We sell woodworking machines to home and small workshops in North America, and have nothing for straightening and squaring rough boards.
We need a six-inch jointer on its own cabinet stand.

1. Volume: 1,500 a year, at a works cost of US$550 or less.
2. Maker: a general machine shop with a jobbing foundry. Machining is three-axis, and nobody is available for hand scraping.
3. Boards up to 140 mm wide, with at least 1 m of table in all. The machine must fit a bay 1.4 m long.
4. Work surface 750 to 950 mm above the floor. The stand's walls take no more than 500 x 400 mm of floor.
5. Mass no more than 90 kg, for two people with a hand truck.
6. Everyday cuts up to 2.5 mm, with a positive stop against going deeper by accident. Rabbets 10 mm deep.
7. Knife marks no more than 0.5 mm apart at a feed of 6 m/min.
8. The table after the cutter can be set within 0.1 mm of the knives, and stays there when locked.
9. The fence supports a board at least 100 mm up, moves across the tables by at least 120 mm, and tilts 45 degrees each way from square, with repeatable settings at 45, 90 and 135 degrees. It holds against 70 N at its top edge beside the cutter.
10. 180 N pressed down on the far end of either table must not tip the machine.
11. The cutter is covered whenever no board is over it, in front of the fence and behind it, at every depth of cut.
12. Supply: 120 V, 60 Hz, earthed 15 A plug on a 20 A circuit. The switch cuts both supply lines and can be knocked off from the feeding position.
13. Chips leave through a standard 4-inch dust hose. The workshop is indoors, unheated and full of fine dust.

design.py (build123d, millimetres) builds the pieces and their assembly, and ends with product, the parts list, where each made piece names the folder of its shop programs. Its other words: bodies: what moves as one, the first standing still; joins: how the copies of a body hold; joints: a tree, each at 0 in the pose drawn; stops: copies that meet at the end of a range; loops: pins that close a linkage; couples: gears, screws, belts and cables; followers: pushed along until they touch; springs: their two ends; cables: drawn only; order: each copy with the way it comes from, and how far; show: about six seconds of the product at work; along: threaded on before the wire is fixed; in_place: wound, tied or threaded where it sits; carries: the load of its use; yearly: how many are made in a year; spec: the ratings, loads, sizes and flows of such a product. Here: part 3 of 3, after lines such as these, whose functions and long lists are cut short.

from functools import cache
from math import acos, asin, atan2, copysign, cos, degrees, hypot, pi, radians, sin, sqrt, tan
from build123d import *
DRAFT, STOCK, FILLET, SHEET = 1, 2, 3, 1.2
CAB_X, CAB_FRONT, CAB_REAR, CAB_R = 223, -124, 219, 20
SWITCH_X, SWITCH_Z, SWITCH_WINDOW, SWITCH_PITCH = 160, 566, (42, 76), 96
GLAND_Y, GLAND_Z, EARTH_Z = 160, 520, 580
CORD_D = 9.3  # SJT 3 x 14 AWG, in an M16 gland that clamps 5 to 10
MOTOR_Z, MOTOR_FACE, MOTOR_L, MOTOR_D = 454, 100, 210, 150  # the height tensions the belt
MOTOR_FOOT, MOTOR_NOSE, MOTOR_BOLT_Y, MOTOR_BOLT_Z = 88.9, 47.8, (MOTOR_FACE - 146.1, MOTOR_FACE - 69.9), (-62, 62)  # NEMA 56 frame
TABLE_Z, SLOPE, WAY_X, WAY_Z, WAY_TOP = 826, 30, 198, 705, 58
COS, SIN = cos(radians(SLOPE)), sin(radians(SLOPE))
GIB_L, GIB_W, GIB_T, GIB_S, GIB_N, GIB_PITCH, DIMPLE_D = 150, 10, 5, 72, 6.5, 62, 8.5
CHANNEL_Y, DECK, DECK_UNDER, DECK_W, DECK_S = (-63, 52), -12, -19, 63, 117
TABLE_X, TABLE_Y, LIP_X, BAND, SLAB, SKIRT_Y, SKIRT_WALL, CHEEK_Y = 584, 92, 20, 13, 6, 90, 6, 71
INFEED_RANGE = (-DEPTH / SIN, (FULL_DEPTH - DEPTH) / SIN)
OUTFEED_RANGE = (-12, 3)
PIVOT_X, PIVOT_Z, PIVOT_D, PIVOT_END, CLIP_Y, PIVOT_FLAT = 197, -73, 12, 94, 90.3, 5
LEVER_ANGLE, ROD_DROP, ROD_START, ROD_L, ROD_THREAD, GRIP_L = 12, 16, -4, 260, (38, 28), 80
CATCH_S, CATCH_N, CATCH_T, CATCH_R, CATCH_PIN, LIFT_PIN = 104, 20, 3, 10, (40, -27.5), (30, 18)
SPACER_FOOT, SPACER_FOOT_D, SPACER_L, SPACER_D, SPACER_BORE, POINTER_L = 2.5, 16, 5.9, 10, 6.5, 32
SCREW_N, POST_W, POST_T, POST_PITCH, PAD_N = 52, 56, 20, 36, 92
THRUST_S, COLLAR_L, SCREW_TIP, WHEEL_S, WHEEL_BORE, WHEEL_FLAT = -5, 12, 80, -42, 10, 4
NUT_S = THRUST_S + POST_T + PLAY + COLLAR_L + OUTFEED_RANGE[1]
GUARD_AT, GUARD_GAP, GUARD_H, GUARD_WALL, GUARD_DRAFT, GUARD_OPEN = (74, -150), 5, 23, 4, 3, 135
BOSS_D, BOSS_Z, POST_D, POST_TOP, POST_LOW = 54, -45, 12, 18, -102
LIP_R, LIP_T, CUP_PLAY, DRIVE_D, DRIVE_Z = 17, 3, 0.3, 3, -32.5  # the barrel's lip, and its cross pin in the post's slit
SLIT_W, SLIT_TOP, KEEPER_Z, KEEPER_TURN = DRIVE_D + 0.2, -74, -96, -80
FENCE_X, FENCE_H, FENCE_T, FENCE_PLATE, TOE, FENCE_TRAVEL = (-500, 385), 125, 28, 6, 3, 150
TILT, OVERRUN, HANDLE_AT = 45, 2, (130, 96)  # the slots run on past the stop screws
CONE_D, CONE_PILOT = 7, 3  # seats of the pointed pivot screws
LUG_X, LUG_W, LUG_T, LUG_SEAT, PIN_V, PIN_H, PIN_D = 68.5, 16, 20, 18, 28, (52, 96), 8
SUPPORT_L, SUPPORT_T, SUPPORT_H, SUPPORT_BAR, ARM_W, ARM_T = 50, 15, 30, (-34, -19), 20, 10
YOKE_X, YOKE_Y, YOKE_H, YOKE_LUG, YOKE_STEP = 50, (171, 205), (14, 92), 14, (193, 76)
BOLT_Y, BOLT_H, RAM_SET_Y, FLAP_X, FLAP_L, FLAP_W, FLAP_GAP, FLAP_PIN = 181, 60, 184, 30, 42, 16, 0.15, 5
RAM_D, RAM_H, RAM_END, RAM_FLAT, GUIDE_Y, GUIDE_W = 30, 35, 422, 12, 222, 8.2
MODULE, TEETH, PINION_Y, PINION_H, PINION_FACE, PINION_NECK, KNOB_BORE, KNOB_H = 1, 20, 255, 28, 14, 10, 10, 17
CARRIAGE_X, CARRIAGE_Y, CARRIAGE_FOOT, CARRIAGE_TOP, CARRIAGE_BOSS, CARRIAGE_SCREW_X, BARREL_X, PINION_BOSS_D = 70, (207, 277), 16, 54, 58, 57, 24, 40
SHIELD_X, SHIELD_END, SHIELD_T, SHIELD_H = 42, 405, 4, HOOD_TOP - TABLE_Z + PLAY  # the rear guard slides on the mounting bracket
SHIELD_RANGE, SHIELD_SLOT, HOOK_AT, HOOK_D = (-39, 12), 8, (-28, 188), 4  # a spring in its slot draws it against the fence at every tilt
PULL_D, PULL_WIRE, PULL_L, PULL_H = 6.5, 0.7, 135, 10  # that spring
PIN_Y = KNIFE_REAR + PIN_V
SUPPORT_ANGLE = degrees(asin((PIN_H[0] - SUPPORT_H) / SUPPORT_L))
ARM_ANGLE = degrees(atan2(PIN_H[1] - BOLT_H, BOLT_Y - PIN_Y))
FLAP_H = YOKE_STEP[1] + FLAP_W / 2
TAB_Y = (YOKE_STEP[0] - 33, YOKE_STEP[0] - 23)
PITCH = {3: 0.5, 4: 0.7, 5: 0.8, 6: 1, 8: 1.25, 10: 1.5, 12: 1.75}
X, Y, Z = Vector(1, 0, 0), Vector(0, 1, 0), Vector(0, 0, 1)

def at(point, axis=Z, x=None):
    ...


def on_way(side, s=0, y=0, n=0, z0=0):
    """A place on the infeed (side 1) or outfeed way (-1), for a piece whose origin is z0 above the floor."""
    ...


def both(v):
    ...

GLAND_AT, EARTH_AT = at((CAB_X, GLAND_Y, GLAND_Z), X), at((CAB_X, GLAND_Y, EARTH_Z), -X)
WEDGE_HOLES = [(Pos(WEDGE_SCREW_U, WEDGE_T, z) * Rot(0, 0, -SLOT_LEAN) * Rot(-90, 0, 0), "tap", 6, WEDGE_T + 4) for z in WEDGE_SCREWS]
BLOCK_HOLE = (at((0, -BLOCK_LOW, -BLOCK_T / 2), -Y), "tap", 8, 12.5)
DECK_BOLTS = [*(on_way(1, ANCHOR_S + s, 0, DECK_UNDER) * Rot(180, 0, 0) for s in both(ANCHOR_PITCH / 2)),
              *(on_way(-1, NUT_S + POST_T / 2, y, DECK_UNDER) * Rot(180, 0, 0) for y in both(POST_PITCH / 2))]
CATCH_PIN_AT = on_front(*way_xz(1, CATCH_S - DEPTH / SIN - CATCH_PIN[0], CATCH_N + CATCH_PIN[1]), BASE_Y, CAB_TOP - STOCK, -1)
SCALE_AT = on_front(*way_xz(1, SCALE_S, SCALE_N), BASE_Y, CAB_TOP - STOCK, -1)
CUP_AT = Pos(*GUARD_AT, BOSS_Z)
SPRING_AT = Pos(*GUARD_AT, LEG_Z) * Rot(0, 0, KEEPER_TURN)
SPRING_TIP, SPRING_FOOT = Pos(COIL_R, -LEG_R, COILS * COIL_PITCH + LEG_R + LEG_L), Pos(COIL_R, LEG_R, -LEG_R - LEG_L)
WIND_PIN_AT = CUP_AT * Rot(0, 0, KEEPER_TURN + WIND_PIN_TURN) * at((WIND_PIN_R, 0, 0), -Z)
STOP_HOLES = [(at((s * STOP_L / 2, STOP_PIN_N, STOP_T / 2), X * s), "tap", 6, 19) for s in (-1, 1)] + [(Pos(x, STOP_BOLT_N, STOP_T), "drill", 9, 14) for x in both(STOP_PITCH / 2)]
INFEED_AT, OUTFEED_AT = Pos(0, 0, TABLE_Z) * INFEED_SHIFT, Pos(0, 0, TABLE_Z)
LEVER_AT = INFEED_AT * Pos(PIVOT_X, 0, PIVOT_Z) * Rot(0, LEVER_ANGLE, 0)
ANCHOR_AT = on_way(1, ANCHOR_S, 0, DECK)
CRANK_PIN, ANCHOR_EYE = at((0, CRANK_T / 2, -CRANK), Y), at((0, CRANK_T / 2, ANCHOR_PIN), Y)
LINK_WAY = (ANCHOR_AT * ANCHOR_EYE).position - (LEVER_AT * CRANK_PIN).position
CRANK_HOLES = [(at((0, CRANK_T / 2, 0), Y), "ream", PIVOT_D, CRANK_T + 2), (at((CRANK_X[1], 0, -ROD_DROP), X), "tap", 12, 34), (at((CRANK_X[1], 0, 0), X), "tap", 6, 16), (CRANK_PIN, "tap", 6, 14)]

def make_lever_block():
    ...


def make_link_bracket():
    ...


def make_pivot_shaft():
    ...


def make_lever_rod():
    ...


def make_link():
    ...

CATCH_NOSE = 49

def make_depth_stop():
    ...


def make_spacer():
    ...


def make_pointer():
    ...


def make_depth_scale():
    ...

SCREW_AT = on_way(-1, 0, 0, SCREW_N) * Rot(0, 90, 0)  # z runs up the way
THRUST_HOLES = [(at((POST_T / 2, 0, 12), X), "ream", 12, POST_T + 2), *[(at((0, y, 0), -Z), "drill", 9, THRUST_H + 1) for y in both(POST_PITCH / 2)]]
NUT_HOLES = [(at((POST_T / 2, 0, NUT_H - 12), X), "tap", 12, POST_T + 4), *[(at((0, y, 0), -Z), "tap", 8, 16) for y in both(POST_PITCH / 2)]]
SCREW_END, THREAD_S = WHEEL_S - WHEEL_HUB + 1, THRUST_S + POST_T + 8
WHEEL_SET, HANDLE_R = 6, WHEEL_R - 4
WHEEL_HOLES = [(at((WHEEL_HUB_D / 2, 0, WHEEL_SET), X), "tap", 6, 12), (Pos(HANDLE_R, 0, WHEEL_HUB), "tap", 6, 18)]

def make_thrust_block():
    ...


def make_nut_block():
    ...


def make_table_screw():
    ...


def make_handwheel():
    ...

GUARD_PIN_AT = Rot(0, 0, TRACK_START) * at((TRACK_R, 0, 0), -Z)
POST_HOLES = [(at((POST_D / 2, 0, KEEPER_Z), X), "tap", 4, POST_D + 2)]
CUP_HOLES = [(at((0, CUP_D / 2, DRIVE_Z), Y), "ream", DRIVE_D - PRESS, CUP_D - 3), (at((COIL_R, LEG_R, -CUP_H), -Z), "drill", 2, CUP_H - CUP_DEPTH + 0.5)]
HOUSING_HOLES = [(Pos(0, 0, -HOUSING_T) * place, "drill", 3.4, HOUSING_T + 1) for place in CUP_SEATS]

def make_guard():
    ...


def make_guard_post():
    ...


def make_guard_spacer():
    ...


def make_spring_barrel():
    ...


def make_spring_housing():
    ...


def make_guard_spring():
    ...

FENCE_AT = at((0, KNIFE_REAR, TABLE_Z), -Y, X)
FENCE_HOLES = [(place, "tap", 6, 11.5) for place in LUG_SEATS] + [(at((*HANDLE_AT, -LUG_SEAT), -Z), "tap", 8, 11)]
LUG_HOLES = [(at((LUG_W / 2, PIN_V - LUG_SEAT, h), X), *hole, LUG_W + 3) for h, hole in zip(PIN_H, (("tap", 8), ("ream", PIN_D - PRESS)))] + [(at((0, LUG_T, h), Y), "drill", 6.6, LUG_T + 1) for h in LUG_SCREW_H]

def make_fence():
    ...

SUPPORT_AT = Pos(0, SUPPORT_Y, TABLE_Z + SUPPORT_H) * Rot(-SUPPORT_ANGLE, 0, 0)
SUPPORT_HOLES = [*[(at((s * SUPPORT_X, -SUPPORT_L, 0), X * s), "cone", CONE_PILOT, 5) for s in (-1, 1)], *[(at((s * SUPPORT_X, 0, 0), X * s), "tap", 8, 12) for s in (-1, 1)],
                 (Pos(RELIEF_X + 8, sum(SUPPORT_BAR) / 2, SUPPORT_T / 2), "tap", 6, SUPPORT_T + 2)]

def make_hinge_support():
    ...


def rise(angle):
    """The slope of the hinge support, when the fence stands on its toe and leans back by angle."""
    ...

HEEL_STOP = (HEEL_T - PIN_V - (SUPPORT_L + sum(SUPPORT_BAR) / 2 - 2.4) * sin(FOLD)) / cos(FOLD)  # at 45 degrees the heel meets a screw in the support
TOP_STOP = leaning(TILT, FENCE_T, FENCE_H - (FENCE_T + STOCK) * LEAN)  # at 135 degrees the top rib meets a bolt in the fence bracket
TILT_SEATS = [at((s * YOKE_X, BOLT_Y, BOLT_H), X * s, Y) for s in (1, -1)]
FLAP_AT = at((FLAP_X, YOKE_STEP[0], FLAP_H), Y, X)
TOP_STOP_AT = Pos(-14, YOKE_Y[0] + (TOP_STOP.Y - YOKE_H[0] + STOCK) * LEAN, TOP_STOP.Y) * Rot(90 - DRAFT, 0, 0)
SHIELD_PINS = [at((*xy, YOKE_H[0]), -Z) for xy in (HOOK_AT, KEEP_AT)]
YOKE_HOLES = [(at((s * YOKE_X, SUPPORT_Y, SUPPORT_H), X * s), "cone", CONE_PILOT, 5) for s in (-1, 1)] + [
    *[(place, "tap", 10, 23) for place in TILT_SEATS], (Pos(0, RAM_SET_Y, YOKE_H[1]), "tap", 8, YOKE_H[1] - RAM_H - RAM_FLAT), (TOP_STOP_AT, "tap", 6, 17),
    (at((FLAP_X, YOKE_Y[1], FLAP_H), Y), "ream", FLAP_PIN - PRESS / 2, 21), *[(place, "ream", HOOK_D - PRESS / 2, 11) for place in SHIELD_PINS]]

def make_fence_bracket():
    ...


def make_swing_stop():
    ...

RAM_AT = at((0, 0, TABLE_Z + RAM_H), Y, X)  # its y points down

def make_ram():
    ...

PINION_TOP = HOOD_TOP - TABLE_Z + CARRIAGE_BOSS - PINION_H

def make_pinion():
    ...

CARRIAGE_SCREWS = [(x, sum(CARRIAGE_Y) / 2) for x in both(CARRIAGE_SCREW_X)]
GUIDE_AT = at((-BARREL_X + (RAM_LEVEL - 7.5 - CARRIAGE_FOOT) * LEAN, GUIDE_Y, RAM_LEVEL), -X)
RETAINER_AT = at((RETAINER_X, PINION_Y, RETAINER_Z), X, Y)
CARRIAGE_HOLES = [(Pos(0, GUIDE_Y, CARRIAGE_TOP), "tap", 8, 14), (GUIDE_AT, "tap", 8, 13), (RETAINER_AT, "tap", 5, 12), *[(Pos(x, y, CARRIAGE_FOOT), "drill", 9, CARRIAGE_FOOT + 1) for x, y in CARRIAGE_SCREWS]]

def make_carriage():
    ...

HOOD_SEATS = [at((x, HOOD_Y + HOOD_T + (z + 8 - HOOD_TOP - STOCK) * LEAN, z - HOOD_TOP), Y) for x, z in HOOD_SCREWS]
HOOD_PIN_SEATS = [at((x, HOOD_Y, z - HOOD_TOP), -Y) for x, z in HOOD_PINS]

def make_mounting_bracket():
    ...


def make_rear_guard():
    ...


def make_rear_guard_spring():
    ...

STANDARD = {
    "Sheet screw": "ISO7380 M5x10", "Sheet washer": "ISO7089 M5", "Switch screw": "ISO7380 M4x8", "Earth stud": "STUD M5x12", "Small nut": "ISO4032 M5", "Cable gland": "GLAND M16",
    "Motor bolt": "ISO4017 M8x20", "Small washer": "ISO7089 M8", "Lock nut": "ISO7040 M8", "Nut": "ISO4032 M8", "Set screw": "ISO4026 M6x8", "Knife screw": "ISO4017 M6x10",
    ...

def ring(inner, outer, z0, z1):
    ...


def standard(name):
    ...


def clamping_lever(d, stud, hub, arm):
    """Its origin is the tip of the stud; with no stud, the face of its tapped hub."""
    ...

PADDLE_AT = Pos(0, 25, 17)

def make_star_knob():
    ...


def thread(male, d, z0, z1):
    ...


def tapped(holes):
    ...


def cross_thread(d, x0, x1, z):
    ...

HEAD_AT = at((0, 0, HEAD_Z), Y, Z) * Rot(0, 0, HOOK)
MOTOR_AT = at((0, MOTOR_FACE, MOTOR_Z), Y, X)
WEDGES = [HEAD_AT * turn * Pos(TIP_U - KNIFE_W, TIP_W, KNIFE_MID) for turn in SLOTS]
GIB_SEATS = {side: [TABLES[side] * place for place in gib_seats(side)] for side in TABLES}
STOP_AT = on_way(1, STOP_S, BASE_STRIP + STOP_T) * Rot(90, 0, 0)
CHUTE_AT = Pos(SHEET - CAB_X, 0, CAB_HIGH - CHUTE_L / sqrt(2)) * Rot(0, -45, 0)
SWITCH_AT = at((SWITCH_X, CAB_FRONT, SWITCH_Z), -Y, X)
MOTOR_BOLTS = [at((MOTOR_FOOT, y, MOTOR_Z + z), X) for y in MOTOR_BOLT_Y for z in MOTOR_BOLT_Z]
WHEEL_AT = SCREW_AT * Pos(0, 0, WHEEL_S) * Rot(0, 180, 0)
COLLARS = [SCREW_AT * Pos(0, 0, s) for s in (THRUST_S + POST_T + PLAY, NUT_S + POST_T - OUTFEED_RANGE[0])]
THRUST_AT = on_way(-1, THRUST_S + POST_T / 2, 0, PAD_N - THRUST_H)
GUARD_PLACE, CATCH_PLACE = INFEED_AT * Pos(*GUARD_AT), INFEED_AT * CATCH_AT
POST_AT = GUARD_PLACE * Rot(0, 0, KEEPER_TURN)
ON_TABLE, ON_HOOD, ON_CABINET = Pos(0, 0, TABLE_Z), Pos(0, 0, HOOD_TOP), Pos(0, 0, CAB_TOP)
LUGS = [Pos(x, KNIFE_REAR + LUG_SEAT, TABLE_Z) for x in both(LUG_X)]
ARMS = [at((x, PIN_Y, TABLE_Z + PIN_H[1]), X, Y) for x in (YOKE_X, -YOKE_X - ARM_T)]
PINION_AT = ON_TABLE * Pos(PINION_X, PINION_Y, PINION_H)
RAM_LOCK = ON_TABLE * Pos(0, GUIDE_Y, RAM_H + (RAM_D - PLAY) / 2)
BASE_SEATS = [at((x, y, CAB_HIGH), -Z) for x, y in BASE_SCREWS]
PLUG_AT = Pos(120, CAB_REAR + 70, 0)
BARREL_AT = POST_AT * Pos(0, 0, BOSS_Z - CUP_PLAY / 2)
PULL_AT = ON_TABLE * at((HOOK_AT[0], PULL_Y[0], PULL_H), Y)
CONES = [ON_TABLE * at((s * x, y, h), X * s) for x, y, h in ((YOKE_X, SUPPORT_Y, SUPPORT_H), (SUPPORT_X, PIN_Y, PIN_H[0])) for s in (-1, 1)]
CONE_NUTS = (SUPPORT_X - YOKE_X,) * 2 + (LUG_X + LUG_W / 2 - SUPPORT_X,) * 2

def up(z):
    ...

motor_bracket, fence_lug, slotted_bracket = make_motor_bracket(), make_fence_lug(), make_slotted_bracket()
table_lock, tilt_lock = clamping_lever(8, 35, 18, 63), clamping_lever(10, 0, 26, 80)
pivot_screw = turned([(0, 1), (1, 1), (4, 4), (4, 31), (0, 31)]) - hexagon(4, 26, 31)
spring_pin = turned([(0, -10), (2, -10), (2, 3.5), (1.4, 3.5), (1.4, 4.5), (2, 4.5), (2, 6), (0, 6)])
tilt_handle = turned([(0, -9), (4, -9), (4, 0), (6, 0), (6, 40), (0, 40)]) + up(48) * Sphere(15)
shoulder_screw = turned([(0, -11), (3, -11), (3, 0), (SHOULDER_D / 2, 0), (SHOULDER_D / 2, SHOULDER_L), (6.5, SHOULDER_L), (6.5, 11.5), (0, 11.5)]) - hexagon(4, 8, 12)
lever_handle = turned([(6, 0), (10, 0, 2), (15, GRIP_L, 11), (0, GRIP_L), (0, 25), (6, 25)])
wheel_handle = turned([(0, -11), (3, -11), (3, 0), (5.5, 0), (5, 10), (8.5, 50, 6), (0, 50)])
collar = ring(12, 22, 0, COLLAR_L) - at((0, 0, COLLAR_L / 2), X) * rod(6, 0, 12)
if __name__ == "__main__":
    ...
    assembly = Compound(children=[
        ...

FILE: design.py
        LEVER_AT * make_lever_block(),  # Lever block-1
        LEVER_AT * at((0, 0, 0), Y, X) * make_pivot_shaft(),  # Pivot shaft-1
        LEVER_AT * at((PIVOT_FLAT + 12, 0, 0), X) * standard("Lever screw"),  # Lever screw-1
        *[at(LEVER_AT.position + Y * s * CLIP_Y, Y * s, Z) * standard("Clip") for s in (-1, 1)],  # Clip
        LEVER_AT * at((ROD_START, 0, -ROD_DROP), X) * make_lever_rod(),  # Lever rod-1
        LEVER_AT * CRANK_HOLES[1][0] * standard("Rod nut"),  # Rod nut-1

        LEVER_AT * at((ROD_START + ROD_L - 25, 0, -ROD_DROP), X) * lever_handle,  # Lever handle-1
        ANCHOR_AT * make_link_bracket(),  # Link bracket-1

        at((LEVER_AT * CRANK_PIN).position + LINK_WAY / 2 + Y * 0.5, Y, LINK_WAY) * make_link(),  # Link-1
        *[place * shoulder_screw for place in (LEVER_AT * CRANK_PIN, ANCHOR_AT * ANCHOR_EYE)],  # Shoulder screw
        *[place * standard("Deck screw") for place in DECK_BOLTS],  # Deck screw
        CATCH_PLACE * make_spacer(),  # Spacer-1
        CATCH_PLACE * up(SPACER_FOOT + 0.2) * make_depth_stop(),  # Depth stop-1
        CATCH_PLACE * up(SPACER_L) * make_pointer(),  # Pointer-1
        CATCH_PLACE * up(SPACER_L + SHEET) * standard("Pointer screw"),  # Pointer screw-1
        CATCH_PIN_AT * up(-16) * standard("Stop pin"),  # Stop pin-1
        CATCH_PLACE * Pos(*LIFT_PIN, -8) * standard("Lift pin"),  # Lift pin-1
        SCALE_AT * make_depth_scale(),  # Depth scale-1
        THRUST_AT * make_thrust_block(),  # Thrust block-1
        *[THRUST_AT * hole[0] * standard("Thrust block screw") for hole in THRUST_HOLES[1:]],  # Thrust block screw
        on_way(-1, NUT_S + POST_T / 2, 0, DECK) * make_nut_block(),  # Nut block-1
        SCREW_AT * make_table_screw(),  # Table screw-1
        *[place * collar for place in COLLARS],  # Collar
        WHEEL_AT * make_handwheel(),  # Handwheel-1
        WHEEL_AT * at((WHEEL_FLAT + 8, 0, WHEEL_SET), X) * standard("Set screw"),  # Set screw-3
        *[place * at((13.98, 0, COLLAR_L / 2), X) * standard("Set screw") for place in COLLARS],  # Set screw
        WHEEL_AT * WHEEL_HOLES[1][0] * wheel_handle,  # Wheel handle-1
        GUARD_PLACE * make_guard(),  # Guard-1
        GUARD_PLACE * GUARD_PIN_AT * up(-POST_TOP) * standard("Guard stop pin"),  # Guard stop pin-1
        POST_AT * make_guard_post(),  # Guard post-1
        POST_AT * up(KEEPER_Z + 3.5) * make_guard_spacer(),  # Guard spacer-1
        POST_AT * POST_HOLES[0][0] * standard("Keeper screw"),  # Keeper screw-1
        INFEED_AT * SPRING_AT * make_guard_spring(),  # Guard spring-1
        BARREL_AT * make_spring_barrel(),  # Spring barrel-1
        BARREL_AT * CUP_HOLES[0][0] * up(-26) * standard("Barrel pin"),  # Barrel pin-1
        INFEED_AT * WIND_PIN_AT * ring(1.8, DRIVE_D, -7, 3),  # Barrel stop pin-1
        INFEED_AT * CUP_AT * make_spring_housing(),  # Spring housing-1
        *[INFEED_AT * CUP_AT * hole[0] * standard("Housing screw") for hole in HOUSING_HOLES],  # Housing screw
        ON_HOOD * make_mounting_bracket(),  # Mounting bracket-1
        *[ON_HOOD * place * up(-9) * standard("Locating pin") for place in HOOD_PIN_SEATS],  # Locating pin
        *[ON_HOOD * place * standard("Cap screw") for place in HOOD_SEATS],  # Cap screw
        ON_HOOD * make_carriage(),  # Carriage-1
        *[ON_HOOD * Pos(x, y, CARRIAGE_FOOT) * standard("Carriage screw") for x, y in CARRIAGE_SCREWS],  # Carriage screw
        RAM_AT * make_ram(),  # Ram-1
        ON_TABLE * at((-RAM_FLAT - 20.2, GUIDE_Y, RAM_H), -X) * standard("Guide screw"),  # Guide screw-1
        ON_HOOD * GUIDE_AT * standard("Nut"),  # Nut-1
        PINION_AT * make_pinion(),  # Pinion-1
        ON_HOOD * RETAINER_AT * up(11) * standard("Pinion screw"),  # Pinion screw-1
        ON_HOOD * RETAINER_AT * standard("Small nut"),  # Small nut-2
        PINION_AT * up(PINION_TOP + 0.5) * make_star_knob(),  # Fence knob-1
        PINION_AT * at((WHEEL_FLAT + 6, 0, PINION_TOP + 5), X) * standard("Knob screw"),  # Knob screw-1
        RAM_LOCK * Rot(0, 0, 140) * clamping_lever(8, 16, 18, 63),  # Ram lock-1
        ON_TABLE * make_fence_bracket(),  # Fence bracket-1
        ON_TABLE * Pos(0, RAM_SET_Y, RAM_H + RAM_FLAT + 40) * standard("Ram screw"),  # Ram screw-1
        ON_TABLE * up(SHIELD_H) * make_rear_guard(),  # Rear guard-1
        ON_TABLE * SHIELD_PINS[0] * spring_pin,  # Spring pin-1
        ON_TABLE * SHIELD_PINS[1] * up(-8.5) * standard("Rear guard pin"),  # Rear guard pin-1
        PULL_AT * make_rear_guard_spring(),  # Rear guard spring-1
        ON_TABLE * FLAP_AT * up(FLAP_GAP) * make_swing_stop(),  # Swing stop-1
        ON_TABLE * at((FLAP_X, YOKE_Y[1], FLAP_H), -Y) * standard("Swing stop pin"),  # Swing stop pin-1
        ON_TABLE * TOP_STOP_AT * up(TOP_STOP_AT.position.Y - TOP_STOP.X - 4) * standard("Bevel stop bolt"),  # Bevel stop bolt-1
        ON_TABLE * TOP_STOP_AT * standard("Jam nut"),  # Jam nut-7
        SUPPORT_AT * make_hinge_support(),  # Hinge support-1
        SUPPORT_AT * SUPPORT_HOLES[-1][0] * up(HEEL_STOP + 30 - SUPPORT_T / 2) * standard("Stop screw"),  # Stop screw-3
        SUPPORT_AT * SUPPORT_HOLES[-1][0] * standard("Jam nut"),  # Jam nut-8
        *[place * up(0.02 - CONE_D / 2) * pivot_screw for place in CONES],  # Pivot screw
        *[place * up(z) * standard("Nut") for place, z in zip(CONES, CONE_NUTS)],  # Nut
        FENCE_AT * make_fence(),  # Fence-1
        FENCE_AT * FENCE_HOLES[-1][0] * tilt_handle,  # Tilt handle-1
        *[place * fence_lug for place in LUGS],  # Fence lug
        *[place * hole[0] * standard("Lug screw") for place in LUGS for hole in LUG_HOLES[2:]],  # Lug screw
        *[ON_TABLE * at((s * (LUG_X + LUG_W / 2), PIN_Y, PIN_H[1]), X * -s) * standard("Hinge pin") for s in (-1, 1)],  # Hinge pin
        *[place * slotted_bracket for place in ARMS],  # Slotted bracket
        ON_TABLE * at((YOKE_X + ARM_T / 2, YOKE_STEP[0] + FLAP_GAP - 3.5, FLAP_H), Y, Z) * standard("Square stop bolt"),  # Square stop bolt-1
        ON_TABLE * at((YOKE_X + ARM_T / 2, TAB_Y[1], FLAP_H), Y, Z) * standard("Small nut"),  # Small nut-3
        *[ON_TABLE * place * up(ARM_T) * standard("Washer") for place in TILT_SEATS],  # Washer
        *[ON_TABLE * place * up(25) * standard("Tilt stud") for place in TILT_SEATS],  # Tilt stud
        *[ON_TABLE * place * up(ARM_T + 2) * tilt_lock for place in TILT_SEATS],  # Tilt lock
    ])


# ---- Product

def copies(name, *numbers):
    """copies("Nut", 1, 4) are Nut-1 to Nut-4."""
    return [f"{name}-{k}" for k in range(numbers[0], numbers[-1] + 1)]


def one(names):
    return [name + "-1" for name in names.split(", ")]


def put(names, way=Z, travel=40):
    return {"put": names if isinstance(names, list) else [names], "from": way, "travel": travel}


def each(names, places, travel=30):
    return [put(name, axis(place), travel) for name, place in zip(names, places)]


def inside(name, places, travel=30, first=1):
    """Copies that come in through the cabinet's open back, and then along their own axes."""
    starts = [(axis(place) * travel, place.position + axis(place) * travel) for place in places]
    return [{"put": [f"{name}-{first + k}"], "path": [move, Y * (170 - p.Y), X * (copysign(140, p.X) - p.X), Y * 100]} for k, (move, p) in enumerate(starts)]


def group(name, steps, way, travel):
    return [{"group": name, "steps": steps}, put("@" + name, way, travel)]


def axis(place):
    return Plane(place).z_dir


def joint(name, kind, on, place, way=None, **more):
    return {"name": name, "type": kind, "on": on, "moves": name, "at": place.position, "axis": way or axis(place), **more}


DOWN_IN, DOWN_OUT = Vector(COS, 0, -SIN), Vector(-COS, 0, -SIN)
UNDER_IN, UNDER_OUT = Vector(-SIN, 0, -COS), Vector(SIN, 0, -COS)
RACK_RATIO, SCREW_RATIO = pi * MODULE * TEETH / 360, PITCH[12] / 360
CATCH_EDGE = atan2(CATCH_NOSE, CATCH_R)
CATCH_LIFT = degrees(acos((CATCH_R * sin(CATCH_EDGE) + 2) / hypot(*LIFT_PIN)) + atan2(*LIFT_PIN[::-1]) - CATCH_EDGE)
TILT_RANGE = [a + SUPPORT_ANGLE - rise(a) for a in both(TILT)]  # the fence on its support, from 45 to 135 degrees to the table
SUPPORT_RANGE = [rise(TILT + OVERRUN) - SUPPORT_ANGLE, 12]
FREE_INFEED = {"infeed lock": 60, "depth stop": CATCH_LIFT, "guard": GUARD_OPEN}
SHEET_FIXING = ("Sheet washer", "Sheet lock washer", "Sheet screw")
FREE_RAM = {"ram lock": 45}
FREE_FENCE = {"guard": GUARD_OPEN, "right lock": 60, "left lock": 60, "swing stop": 180}
PALE, DARK, BLACK = "#d2d2ce paint", "#444648 paint", "blackened steel"
IRON, BAR, PLATE, TURNED = "cast iron", "steel C45", "mild steel S235", "free-cutting steel 11SMnPb30"
MADE = [
    ("steel DC01", DARK, "Cabinet shell, Cabinet top, Cabinet floor, Chute, Chute lid, Motor bracket, Rear cover"), ("ABS", "black plastic", "Dust port"),
    (IRON, PALE, "Base, Infeed table, Outfeed table, Mounting bracket, Carriage, Fence bracket"), (IRON, "steel", "Fence"), (IRON, "black paint", "Handwheel"),
    ("aluminium A356", "#58585a paint", "Guard"), ("aluminium 6061-T6", "aluminium", "Head pulley, Motor pulley, Spring housing, Spring barrel"), ("aluminium 5052-H32", "aluminium", "Depth scale, Rear guard"),
    (BAR, "steel", "Cutterhead, Ram, Pinion"), ("spring steel", "steel", "Knife spring, Guard spring, Rear guard spring"),
    (BAR, BLACK, "Knife gib, Table gib"), ("alloy steel 42CrMo4", BLACK, "Lever rod"), (TURNED, BLACK, "Pivot shaft, Spacer, Table screw, Guard post, Guard spacer"),
    (PLATE, BLACK, "Front bearing block, Rear bearing block, Stop block, Lever block, Link bracket, Link, Depth stop, Thrust block, Nut block, Fence lug, Swing stop, Slotted bracket"),
    (PLATE, "zinc steel", "Pointer, Hinge support")]
THREADS = {"Table screw": [thread(True, 12, THREAD_S, SCREW_TIP)], "Lever rod": [thread(True, 12, 0, ROD_THREAD[0]), thread(True, 12, ROD_L - ROD_THREAD[1], ROD_L)],
           "Nut block": tapped(NUT_HOLES), "Lever block": tapped(CRANK_HOLES), "Stop block": tapped(STOP_HOLES), "Carriage": tapped(CARRIAGE_HOLES), "Fence bracket": tapped(YOKE_HOLES),
           "Front bearing block": tapped([BLOCK_HOLE]), "Rear bearing block": tapped([BLOCK_HOLE]), "Hinge support": tapped(SUPPORT_HOLES), "Fence lug": tapped(LUG_HOLES)}
MOTOR_UNIT = "induction motor 120 V 60 Hz 750 W 3450 rpm, NEMA 56, totally enclosed, fan cooled, IP54, with start capacitor and manual-reset thermal cut-out"  # the branch's 20 A breaker is its fuse
SWITCH_UNIT = "paddle switch with key, two-pole, 125 V 20 A, in a closed box"
LEADS = Vector(SWITCH_X, CAB_FRONT + 45, SWITCH_Z)

product = {
    "name": "Six-inch jointer on a cabinet stand",
    "yearly": 1500,
    "pieces": {
        **{name: {"folder": name.lower().replace(" ", "_"), "material": material, "finish": finish, "threads": THREADS.get(name, [])} for material, finish, names in MADE for name in names.split(", ")},
        **{name: {"bought": size} for name, size in STANDARD.items()},
        **{f"{end} bearing {part}": {"bought": size} for end, size in (("Front", "BEARING 6202"), ("Rear", "BEARING 6203")) for part in ("inner", "outer")},
        "Motor": {"bought": MOTOR_UNIT, "finish": "dark grey paint", "material": "aluminium", "grams": 9500},
        "Motor shaft": {"bought": MOTOR_UNIT, "finish": "steel", "material": "steel"},
        "Switch": {"bought": SWITCH_UNIT, "finish": "black plastic", "material": "ABS V0", "grams": 110},
        "Switch paddle": {"bought": SWITCH_UNIT, "finish": "#707070 plastic", "material": "ABS V0", "grams": 10},
        "Switch key": {"bought": SWITCH_UNIT, "finish": "#d8d8d0 plastic", "material": "ABS V0", "grams": 3},

        "Plug": {"bought": "mains plug NEMA 5-15P, earthed, 125 V 15 A", "finish": "black plastic", "material": "PVC", "grams": 40},
        "Gland nut": {"bought": "gland lock nut M16x1.5", "finish": "black plastic", "material": "PA6", "threads": [thread(False, 16, 0, 5)]},

        "Toothed washer": {"bought": "toothed lock washer DIN 6798 A M5", "finish": "zinc steel", "material": "steel"},
        "Earth terminal": {"bought": "ring terminal M5 for the earth wire", "finish": "brass", "material": "brass"},
        "Belt": {"bought": "cogged V-belt AX34", "finish": "black rubber", "material": "rubber"},
        "Key": {"bought": "parallel key DIN 6885 A 5x5x28", "finish": "steel", "material": "steel"},
        "Motor key": {"bought": "parallel key 4.76x4.76x28", "finish": "steel", "material": "steel"},
        **{name: {"bought": size, "finish": "zinc steel", "material": "steel"} for name, size in (
            ("Sheet lock washer", "lock washer DIN 127 B 5"), ("Small lock washer", "lock washer DIN 127 B 8"), ("Lock washer", "lock washer DIN 127 B 10"),
            ("Spring pin", "grooved pin with neck DIN 1469 C 4x16"), ("Barrel stop pin", "slotted spring pin ISO 8752 3x10"))},
        "Knife": {"bought": "jointer knife, high-speed steel, 155x16x3", "finish": "steel", "material": "steel"},
        "Foot nut": {"bought": "weld nut DIN 929 M10", "finish": "steel", "material": "steel", "threads": [thread(False, 10, 0, 8)]},
        "Pivot screw": {"bought": "cone-point set screw ISO 4027 M8x30", "finish": BLACK, "material": "steel", "threads": [thread(True, 8, 4, 31)]},
        "Tilt handle": {"bought": "lever handle 12x63 with ball knob 30, M8", "finish": BLACK, "material": "steel", "grams": 55, "threads": [thread(True, 8, 0, -9)]},
        "Levelling foot": {"bought": "levelling foot 40 with hexagon, M10x35", "finish": BLACK, "material": "steel", "grams": 60, "threads": [thread(True, 10, 10, 45)]},
        "Shoulder screw": {"bought": "shoulder screw 8x6, M6", "finish": BLACK, "material": "steel", "threads": [thread(True, 6, 0, -11)]},
        "Collar": {"bought": "shaft collar DIN 705 A 12", "finish": BLACK, "material": "steel", "threads": [cross_thread(6, 5, 11, COLLAR_L / 2)]},
        "Lever handle": {"bought": "tapered handle 30x80, M12", "finish": "black plastic", "material": "bakelite", "threads": [thread(False, 12, 0, 25)]},
        "Wheel handle": {"bought": "machine handle DIN 39 16x50, M6", "finish": BLACK, "material": "steel", "threads": [thread(True, 6, 0, -11)]},
        "Fence knob": {"bought": "star knob 44, bore 10, with set screw hole", "finish": "black plastic", "material": "zinc", "grams": 60, "threads": [cross_thread(5, 4, 10, 4.5)]},
        "Table lock": {"bought": "adjustable (ratcheting) clamping lever 63, M8x35", "finish": BLACK, "material": "steel", "threads": [thread(True, 8, 0, 35)]},
        "Ram lock": {"bought": "adjustable (ratcheting) clamping lever 63, M8x16", "finish": BLACK, "material": "steel", "threads": [thread(True, 8, 0, 16)]},
        "Tilt lock": {"bought": "adjustable (ratcheting) clamping lever 80, M10 inside", "finish": BLACK, "material": "steel", "threads": [thread(False, 10, 0, 14)]}},
    "bodies": {
        "frame": [],
        "switch": one("Switch paddle, Switch key"),
        "motor": one("Motor shaft, Motor pulley, Motor key") + ["Set screw-2"],
        "cutter": one("Cutterhead, Head pulley, Key, Set screw, Front bearing inner, Rear bearing inner") + copies("Knife", 1, 3) + copies("Knife gib", 1, 3) + copies("Knife screw", 1, 12) + copies("Knife spring", 1, 6),
        "infeed": one("Infeed table, Table gib, Spacer, Pointer, Pointer screw, Spring housing, Guard spring, Barrel stop pin, Lift pin, Travel pin") + copies("Gib screw", 1, 2) + copies("Jam nut", 1, 2) + copies("Housing screw", 1, 3),
        "infeed lock": ["Table lock-1"],
        "lever": one("Lever block, Pivot shaft, Lever screw, Lever rod, Rod nut, Lever handle, Shoulder screw") + copies("Clip", 1, 2),
        "link": ["Link-1"],
        "depth stop": ["Depth stop-1"],
        "guard": one("Guard, Guard post, Guard stop pin, Guard spacer, Keeper screw, Spring barrel, Barrel pin"),
        "outfeed": one("Outfeed table, Thrust block") + ["Table gib-2"] + copies("Gib screw", 3, 4) + copies("Jam nut", 3, 4) + copies("Thrust block screw", 1, 2),
        "outfeed lock": ["Table lock-2"],
        "handwheel": one("Table screw, Handwheel, Wheel handle") + copies("Set screw", 3, 5) + copies("Collar", 1, 2),
        "knob": one("Pinion, Fence knob, Knob screw"),
        "ram lock": ["Ram lock-1"],
        "ram": one("Ram, Fence bracket, Ram screw, Spring pin, Rear guard pin, Rear guard spring, Swing stop pin, Bevel stop bolt") + ["Jam nut-7"] + copies("Washer", 4, 5) + copies("Tilt stud", 1, 2),
        "rear guard": ["Rear guard-1"],
        "swing stop": ["Swing stop-1"],
        "right lock": ["Tilt lock-1"],
        "left lock": ["Tilt lock-2"],
        "support": ["Hinge support-1", "Stop screw-3", "Jam nut-8"] + copies("Pivot screw", 1, 2) + copies("Nut", 2, 3),
        "fence": one("Fence, Tilt handle") + copies("Fence lug", 1, 2) + copies("Lug screw", 1, 4) + copies("Hinge pin", 1, 2) + copies("Pivot screw", 3, 4) + copies("Nut", 4, 5),
        "braces": copies("Slotted bracket", 1, 2) + ["Square stop bolt-1", "Small nut-3"]},
    # Set screws, studs, and the screws in the ironwork that have no lock washer or nut go in with thread locker
    "joins": [
        *[["Cabinet shell-1", name, "weld"] for name in one("Cabinet top, Cabinet floor, Chute")], ["Chute-1", "Chute lid-1", "weld"], ["Chute-1", "Cabinet top-1", "weld"],  # MIG stitch welds
        *[[name, plate, "weld"] for name in copies("Motor bracket", 1, 2) for plate in one("Cabinet top, Cabinet floor")],
        *[[name, "Cabinet floor-1", "weld"] for name in copies("Foot nut", 1, 4)], *[[f"{end} bearing inner-1", "Cutterhead-1", "press"] for end in ("Front", "Rear")],
        *[[f"Hinge pin-{k}", f"Fence lug-{k}", "press"] for k in (1, 2)], *[[name, "Fence bracket-1", "press"] for name in one("Spring pin, Rear guard pin, Swing stop pin")],
        *[[name, "Mounting bracket-1", "press"] for name in copies("Locating pin", 1, 2)], ["Barrel pin-1", "Spring barrel-1", "press"],
        ["Earth stud-1", "Cabinet shell-1", "press"], ["Guard post-1", "Guard-1", "press"], ["Stop pin-1", "Base-1", "press"], ["Guard stop pin-1", "Guard-1", "press"],
        *[[name, "Infeed table-1", "press"] for name in one("Lift pin, Travel pin, Barrel stop pin")], ["Depth scale-1", "Base-1", "glue"]],
    "joints": [
        joint("switch", "hinge", "frame", SWITCH_AT * PADDLE_AT, -X, range=[0, 20], holds_by=one("Switch paddle, Switch")),
        joint("motor", "hinge", "frame", MOTOR_AT),
        joint("cutter", "hinge", "frame", HEAD_AT),
        # For a rabbet the guard is raised on its spacer
        joint("infeed", "slide", "frame", on_way(1, GIB_S), DOWN_IN, range=INFEED_RANGE, after=FREE_INFEED, holds_by=one("Table lock, Table gib")),
        # The range of each lock is the turn that frees it, though it can be screwed right out
        joint("infeed lock", "screw", "infeed", GIB_SEATS[1][1], pitch=PITCH[8], range=[0, 60]),
        joint("lever", "hinge", "infeed", LEVER_AT, Y),
        joint("link", "hinge", "lever", LEVER_AT * CRANK_PIN),
        joint("depth stop", "hinge", "infeed", CATCH_PLACE, range=[0, CATCH_LIFT], holds_by="hand"),
        joint("guard", "hinge", "infeed", GUARD_PLACE, range=[0, GUARD_OPEN]),
        joint("outfeed", "slide", "frame", on_way(-1, GIB_S), -DOWN_OUT, range=OUTFEED_RANGE, holds_by=["Table lock-2", "Table gib-2"]),
        joint("outfeed lock", "screw", "outfeed", GIB_SEATS[-1][1], pitch=PITCH[8], range=[0, 60]),
        # The fence is raised clear of the outfeed table while that is set
        joint("handwheel", "hinge", "outfeed", SCREW_AT, range=[s / SCREW_RATIO for s in OUTFEED_RANGE], after={"outfeed lock": 60, **FREE_FENCE, "support": 10}, holds_by=one("Table screw, Nut block")),
        joint("ram lock", "screw", "frame", RAM_LOCK, pitch=PITCH[8], range=[0, 45]),
        joint("knob", "hinge", "frame", PINION_AT, range=[0, FENCE_TRAVEL / RACK_RATIO], after=FREE_RAM),
        joint("ram", "slide", "frame", RAM_AT * up(GUIDE_Y), -Y, range=[0, FENCE_TRAVEL], holds_by=one("Ram lock, Ram")),
        joint("swing stop", "hinge", "ram", ON_TABLE * FLAP_AT, -Y, range=[0, 180], holds_by="hand"),
        joint("rear guard", "slide", "ram", ON_TABLE * Pos(0, GUIDE_Y, SHIELD_H + SHIELD_T / 2), -Y, range=SHIELD_RANGE),
        *[joint(name, "screw", "ram", ON_TABLE * place, pitch=PITCH[10], range=[0, 60]) for name, place in zip(("right lock", "left lock"), TILT_SEATS)],
        # With its locks eased the fence stands on its toe, and the support follows it
        joint("support", "hinge", "ram", SUPPORT_AT, -X, range=SUPPORT_RANGE, holds_by=one("Slotted bracket, Fence bracket")),
        joint("fence", "hinge", "support", ON_TABLE * Pos(0, PIN_Y, PIN_H[0]), -X, range=TILT_RANGE, holds_by=one("Slotted bracket, Fence bracket"), after={**FREE_RAM, **FREE_FENCE, "knob": 50 / RACK_RATIO}),
        joint("braces", "hinge", "fence", ON_TABLE * Pos(0, PIN_Y, PIN_H[1]), -X)],
    "stops": [{"joint": name, "at": value, "between": pair} for name, value, pair in (
        ("infeed", INFEED_RANGE[0], one("Travel pin, Stop screw")), ("infeed", INFEED_RANGE[1], ["Travel pin-1", "Stop screw-2"]),
        ("outfeed", OUTFEED_RANGE[0], ["Collar-2", "Nut block-1"]), ("outfeed", OUTFEED_RANGE[1], one("Collar, Nut block")),
        ("ram", 0, one("Ram, Guide screw")), ("ram", FENCE_TRAVEL, one("Ram, Guide screw")),
        ("guard", 0, one("Guard, Fence")), ("guard", GUARD_OPEN, one("Guard stop pin, Infeed table")),
        ("depth stop", 0, one("Depth stop, Stop pin")), ("depth stop", CATCH_LIFT, one("Depth stop, Lift pin")),
        *[("rear guard", s, one("Rear guard, Rear guard pin")) for s in SHIELD_RANGE],
        *[("swing stop", a, one("Swing stop, Fence bracket")) for a in (0, 180)], ("fence", TILT_RANGE[0], ["Fence-1", "Stop screw-3"]), ("fence", TILT_RANGE[1], one("Fence, Bevel stop bolt")))],
    "followers": [{"joint": "support", "between": one("Fence, Outfeed table, Infeed table"), "toward": -1}, {"joint": "rear guard", "between": one("Rear guard, Fence"), "toward": 1},
                  {"joint": "guard", "between": one("Guard, Fence"), "toward": -1}],
    "loops": [{"between": ["link", "frame"], "at": (ANCHOR_AT * ANCHOR_EYE).position, "axis": Y},
              {"between": ["braces", "ram"], "type": "slot", "at": (ON_TABLE * TILT_SEATS[0] * up(ARM_T / 2)).position, "axis": X, "along": Plane(ARMS[0] * Rot(0, 0, -ARM_ANGLE)).x_dir}],
    "couples": [{"follows": "cutter", "drive": "motor", "between": one("Head pulley, Motor pulley"), "belt": "Belt-1"},
                {"follows": "outfeed", "drive": "handwheel", "ratio": SCREW_RATIO, "between": one("Nut block, Table screw")},
                {"follows": "ram", "drive": "knob", "ratio": RACK_RATIO, "between": one("Ram, Pinion")}],
    "springs": [{"copy": "Guard spring-1", "from": ["infeed", (INFEED_AT * SPRING_AT * SPRING_TIP).position], "to": ["guard", (INFEED_AT * SPRING_AT * SPRING_FOOT).position]},
                {"copy": "Rear guard spring-1", "from": ["ram", PULL_AT.position], "to": ["rear guard", (PULL_AT * up(PULL_L)).position]}],
    "cables": [
        {"d": CORD_D, "finish": "black rubber", "through": [["frame", PLUG_AT.position + Z * 13, -Y], ["frame", [CAB_X + 25, CAB_REAR, 120], Z], ["frame", [CAB_X + 60, GLAND_Y, GLAND_Z - 50], Z],
                                                      ["frame", GLAND_AT.position + X * 25, -X], ["frame", GLAND_AT.position - X * 10, -X], ["frame", LEADS + X * 10, -Y]]},  # mains cord: live, neutral, earth
        {"d": CORD_D, "finish": "black rubber", "through": [["frame", LEADS - Z * 20, Y], ["frame", [MOTOR_FOOT + 30, sum(MOTOR_BOLT_Y) / 2, MOTOR_Z + 110], -X], ["frame", [60, sum(MOTOR_BOLT_Y) / 2, MOTOR_Z + 90], -X]]},  # motor cord: live, neutral, earth
        {"d": 3, "finish": "green plastic", "through": [["frame", LEADS + Z * 20, Y], ["frame", (EARTH_AT * Pos(14, 0, SHEET + 1)).position, -Plane(EARTH_AT).x_dir]]}],  # earth wire
    "order": [
        {"put": ["Cabinet shell-1"]}, put("Cabinet floor-1", -Z), *group("chute", [{"put": ["Chute-1"]}, put("Chute lid-1", axis(CHUTE_AT))], Z, 320),
        put(copies("Motor bracket", 1, 2), Y, 280), put("Cabinet top-1"), put("Earth stud-1", X),
        put(copies("Foot nut", 1, 4), -Z), put(copies("Levelling foot", 1, 4), -Z, 50),
        *inside("Toothed washer", [EARTH_AT]), *inside("Earth terminal", [EARTH_AT]), *inside("Small nut", [EARTH_AT]), put("Cable gland-1", X), *inside("Gland nut", [GLAND_AT * Rot(180, 0, 0)]),
        put(one("Switch, Switch paddle, Switch key"), -Y, 60), put(copies("Switch screw", 1, 2), -Y), put("Plug-1"),
        *group("drive", [{"put": one("Motor, Motor shaft")}, put("Motor key-1", X, 10), put("Motor pulley-1", Y), put("Set screw-2", X, 15)], Y, 350),
        *inside("Small washer", MOTOR_BOLTS), *inside("Motor bolt", MOTOR_BOLTS, 35), put(copies("Lock nut", 1, 4), -X, 14),
        *group("machine", [
            {"put": ["Base-1"]}, put("Stop pin-1", axis(CATCH_PIN_AT)), put("Depth scale-1", axis(SCALE_AT)),
            *group("head", [
                {"put": ["Cutterhead-1"]},
                *[step for k in range(3) for step in (
                    put(copies("Knife spring", 2 * k + 1, 2 * k + 2), Plane(WEDGES[k]).x_dir), put(f"Knife-{k + 1}", Plane(WEDGES[k]).x_dir),
                    *group(f"gib {k + 1}", [{"put": [f"Knife gib-{k + 1}"]}, put(copies("Knife screw", 4 * k + 1, 4 * k + 4), axis(WEDGES[k] * WEDGE_HOLES[0][0]))], -Y, 175))],
                put(one("Front bearing inner, Front bearing outer"), -Y), put(one("Rear bearing inner, Rear bearing outer"), Y, 70),
                put("Front bearing block-1", -Y), put("Rear bearing block-1", Y, 70),
                put("Key-1", Plane(HEAD_AT).x_dir), put("Head pulley-1", Y), put("Set screw-1", Plane(HEAD_AT).x_dir)], Z, 160),
            put(copies("Small washer", 5, 6), -Z), put(copies("Small lock washer", 1, 2), -Z), put(copies("Block bolt", 1, 2), -Z, 120),
            *group("outfeed", [
                {"put": ["Outfeed table-1"]},
                *group("screw", [{"put": ["Table screw-1"]}, *[put(name, -DOWN_OUT, 100) for name in one("Thrust block, Collar, Nut block") + ["Collar-2"]], put(copies("Set screw", 4, 5), UNDER_OUT),
                                 put("Handwheel-1", DOWN_OUT), put("Set screw-3", -UNDER_OUT), put("Wheel handle-1", DOWN_OUT)], UNDER_OUT, 150),
                put(copies("Thrust block screw", 1, 2), UNDER_OUT, 100)], DOWN_OUT, 260),
            put(copies("Deck screw", 3, 4), UNDER_OUT), put("Table gib-2", DOWN_OUT, 190), put("Infeed table-1", DOWN_IN, 400), put("Table gib-1", DOWN_IN, 190),
            put(copies("Gib screw", 1, 4), Y), put(copies("Jam nut", 1, 4), Y), put("Travel pin-1", Y),
            *group("stops", [{"put": ["Stop block-1"]}, *each(copies("Stop screw", 1, 2) + copies("Jam nut", 5, 6), [STOP_AT * hole[0] for hole in STOP_HOLES[:2]] * 2)], Y, 40),
            put(copies("Cap screw", 1, 2), Y), put(copies("Table lock", 1, 2), Y),
            *group("linkage", [{"put": ["Link-1"]}, put(one("Lever block, Link bracket"), -Y), put(copies("Shoulder screw", 1, 2), Y)], DOWN_IN, 200),
            put(copies("Deck screw", 1, 2), UNDER_IN), put("Pivot shaft-1", -Y, 200), put(copies("Clip", 1, 2), -Z, 20), put("Lever screw-1", Plane(LEVER_AT).x_dir),
            *group("rod", [{"put": ["Lever rod-1"]}, put("Rod nut-1", -Plane(LEVER_AT).x_dir), put("Lever handle-1", Plane(LEVER_AT).x_dir)], Plane(LEVER_AT).x_dir, 60),
            *[put(name, axis(CATCH_PLACE)) for name in one("Lift pin, Spacer, Depth stop, Pointer, Pointer screw")],
            # The barrel is turned half a turn against its spring, and pushed home over its stop pin
            put("Barrel stop pin-1", -Z), put("Guard spring-1", -Z), *group("barrel", [{"put": ["Spring barrel-1"]}, put("Barrel pin-1", Plane(BARREL_AT).y_dir)], -Z, 50),
            put("Spring housing-1", -Z, 50), put(copies("Housing screw", 1, 3), -Z)], Z, 200),
        *inside("Washer", BASE_SEATS), *inside("Lock washer", BASE_SEATS), *inside("Base screw", BASE_SEATS), {"put": ["Belt-1"], "in_place": "wound"},
        put("Rear cover-1", Y), *[put(copies(name, 1, 6), Y) for name in SHEET_FIXING], put("Dust port-1", -X), *[put(copies(name, 7, 10), -X) for name in SHEET_FIXING],
        *group("hood", [{"put": ["Mounting bracket-1"]}, put(copies("Locating pin", 1, 2), -Y)], Y, 80), put(copies("Cap screw", 3, 6), Y), put("Carriage-1"), put(copies("Carriage screw", 1, 2)),
        put("Ram-1", Y, 120), put("Guide screw-1", -X), put("Nut-1", -X),
        *group("pinion", [{"put": ["Pinion-1"]}, put("Fence knob-1"), put("Knob screw-1", X)], Z, 50), put("Pinion screw-1", X), put("Small nut-2", X), put("Ram lock-1"),
        *group("bracket", [
            {"put": ["Fence bracket-1"]}, put(one("Spring pin, Rear guard pin"), -Z), put("Swing stop-1"), put("Swing stop pin-1", Y),
            *group("bevel stop", [{"put": ["Bevel stop bolt-1"]}, put("Jam nut-7", -axis(TOP_STOP_AT))], axis(TOP_STOP_AT), 30),
            put("Hinge support-1", -Y), *each(copies("Pivot screw", 1, 2) + copies("Nut", 2, 3), CONES[:2] * 2), *each(["Stop screw-3", "Jam nut-8"], [SUPPORT_AT] * 2),
            put("Rear guard-1", -Z), put("Rear guard spring-1", -Z)], -Y, 320), put("Ram screw-1", Z, 50),
        *group("fence", [
            {"put": ["Fence-1"]}, put("Tilt handle-1", Y), put(copies("Fence lug", 1, 2), Y), put(copies("Lug screw", 1, 4), Y), put("Hinge pin-1", -X), put("Hinge pin-2", X),
            *group("brace", [{"put": ["Slotted bracket-1"]}, put("Small nut-3", Y, 10), put("Square stop bolt-1", Y)], -X, 20), put("Slotted bracket-2", X, 20)], (Z - Y).normalized(), 160),
        *each(copies("Pivot screw", 3, 4) + copies("Nut", 4, 5), CONES[2:] * 2),
        *[put(name, way) for k, way in ((1, X), (2, -X)) for name in (f"Tilt stud-{k}", f"Washer-{k + 3}", f"Tilt lock-{k}")],
        *group("guard", [{"put": ["Guard-1"]}, put("Guard post-1", -Z), put("Guard stop pin-1", -Z)], Z, 110), put("Guard spacer-1", -Z), put("Keeper screw-1", Plane(POST_AT).x_dir)],
    "show": [
        {"move": {"infeed lock": 60}, "seconds": 0.4}, {"move": {"infeed": 1.8}, "seconds": 0.6}, {"move": {"infeed lock": 0}, "seconds": 0.4},
        {"move": {"switch": 20}, "seconds": 0.4}, {"move": {"motor": 1080, "guard": 95}, "seconds": 1.6, "steady": True}, {"move": {"motor": 1800}, "seconds": 1.1, "steady": True},
        {"move": {"motor": 2520, "guard": 0}, "seconds": 1.1, "steady": True}, {"move": {"switch": 0}, "seconds": 0.4}],
    "carries": [{"on": ["Infeed table-1"], "newtons": 200}, {"on": ["Outfeed table-1"], "newtons": 200}],
    "spec": {"volts": 120, "watts": 750, "grams": 88500, "size": [2 * TABLE_X, None, TABLE_Z + FENCE_H],
             "loads": [{"joint": "cutter", "newton_metres": 3}, {"on": "Fence-1", "newtons": 80, "way": Y}]},
}
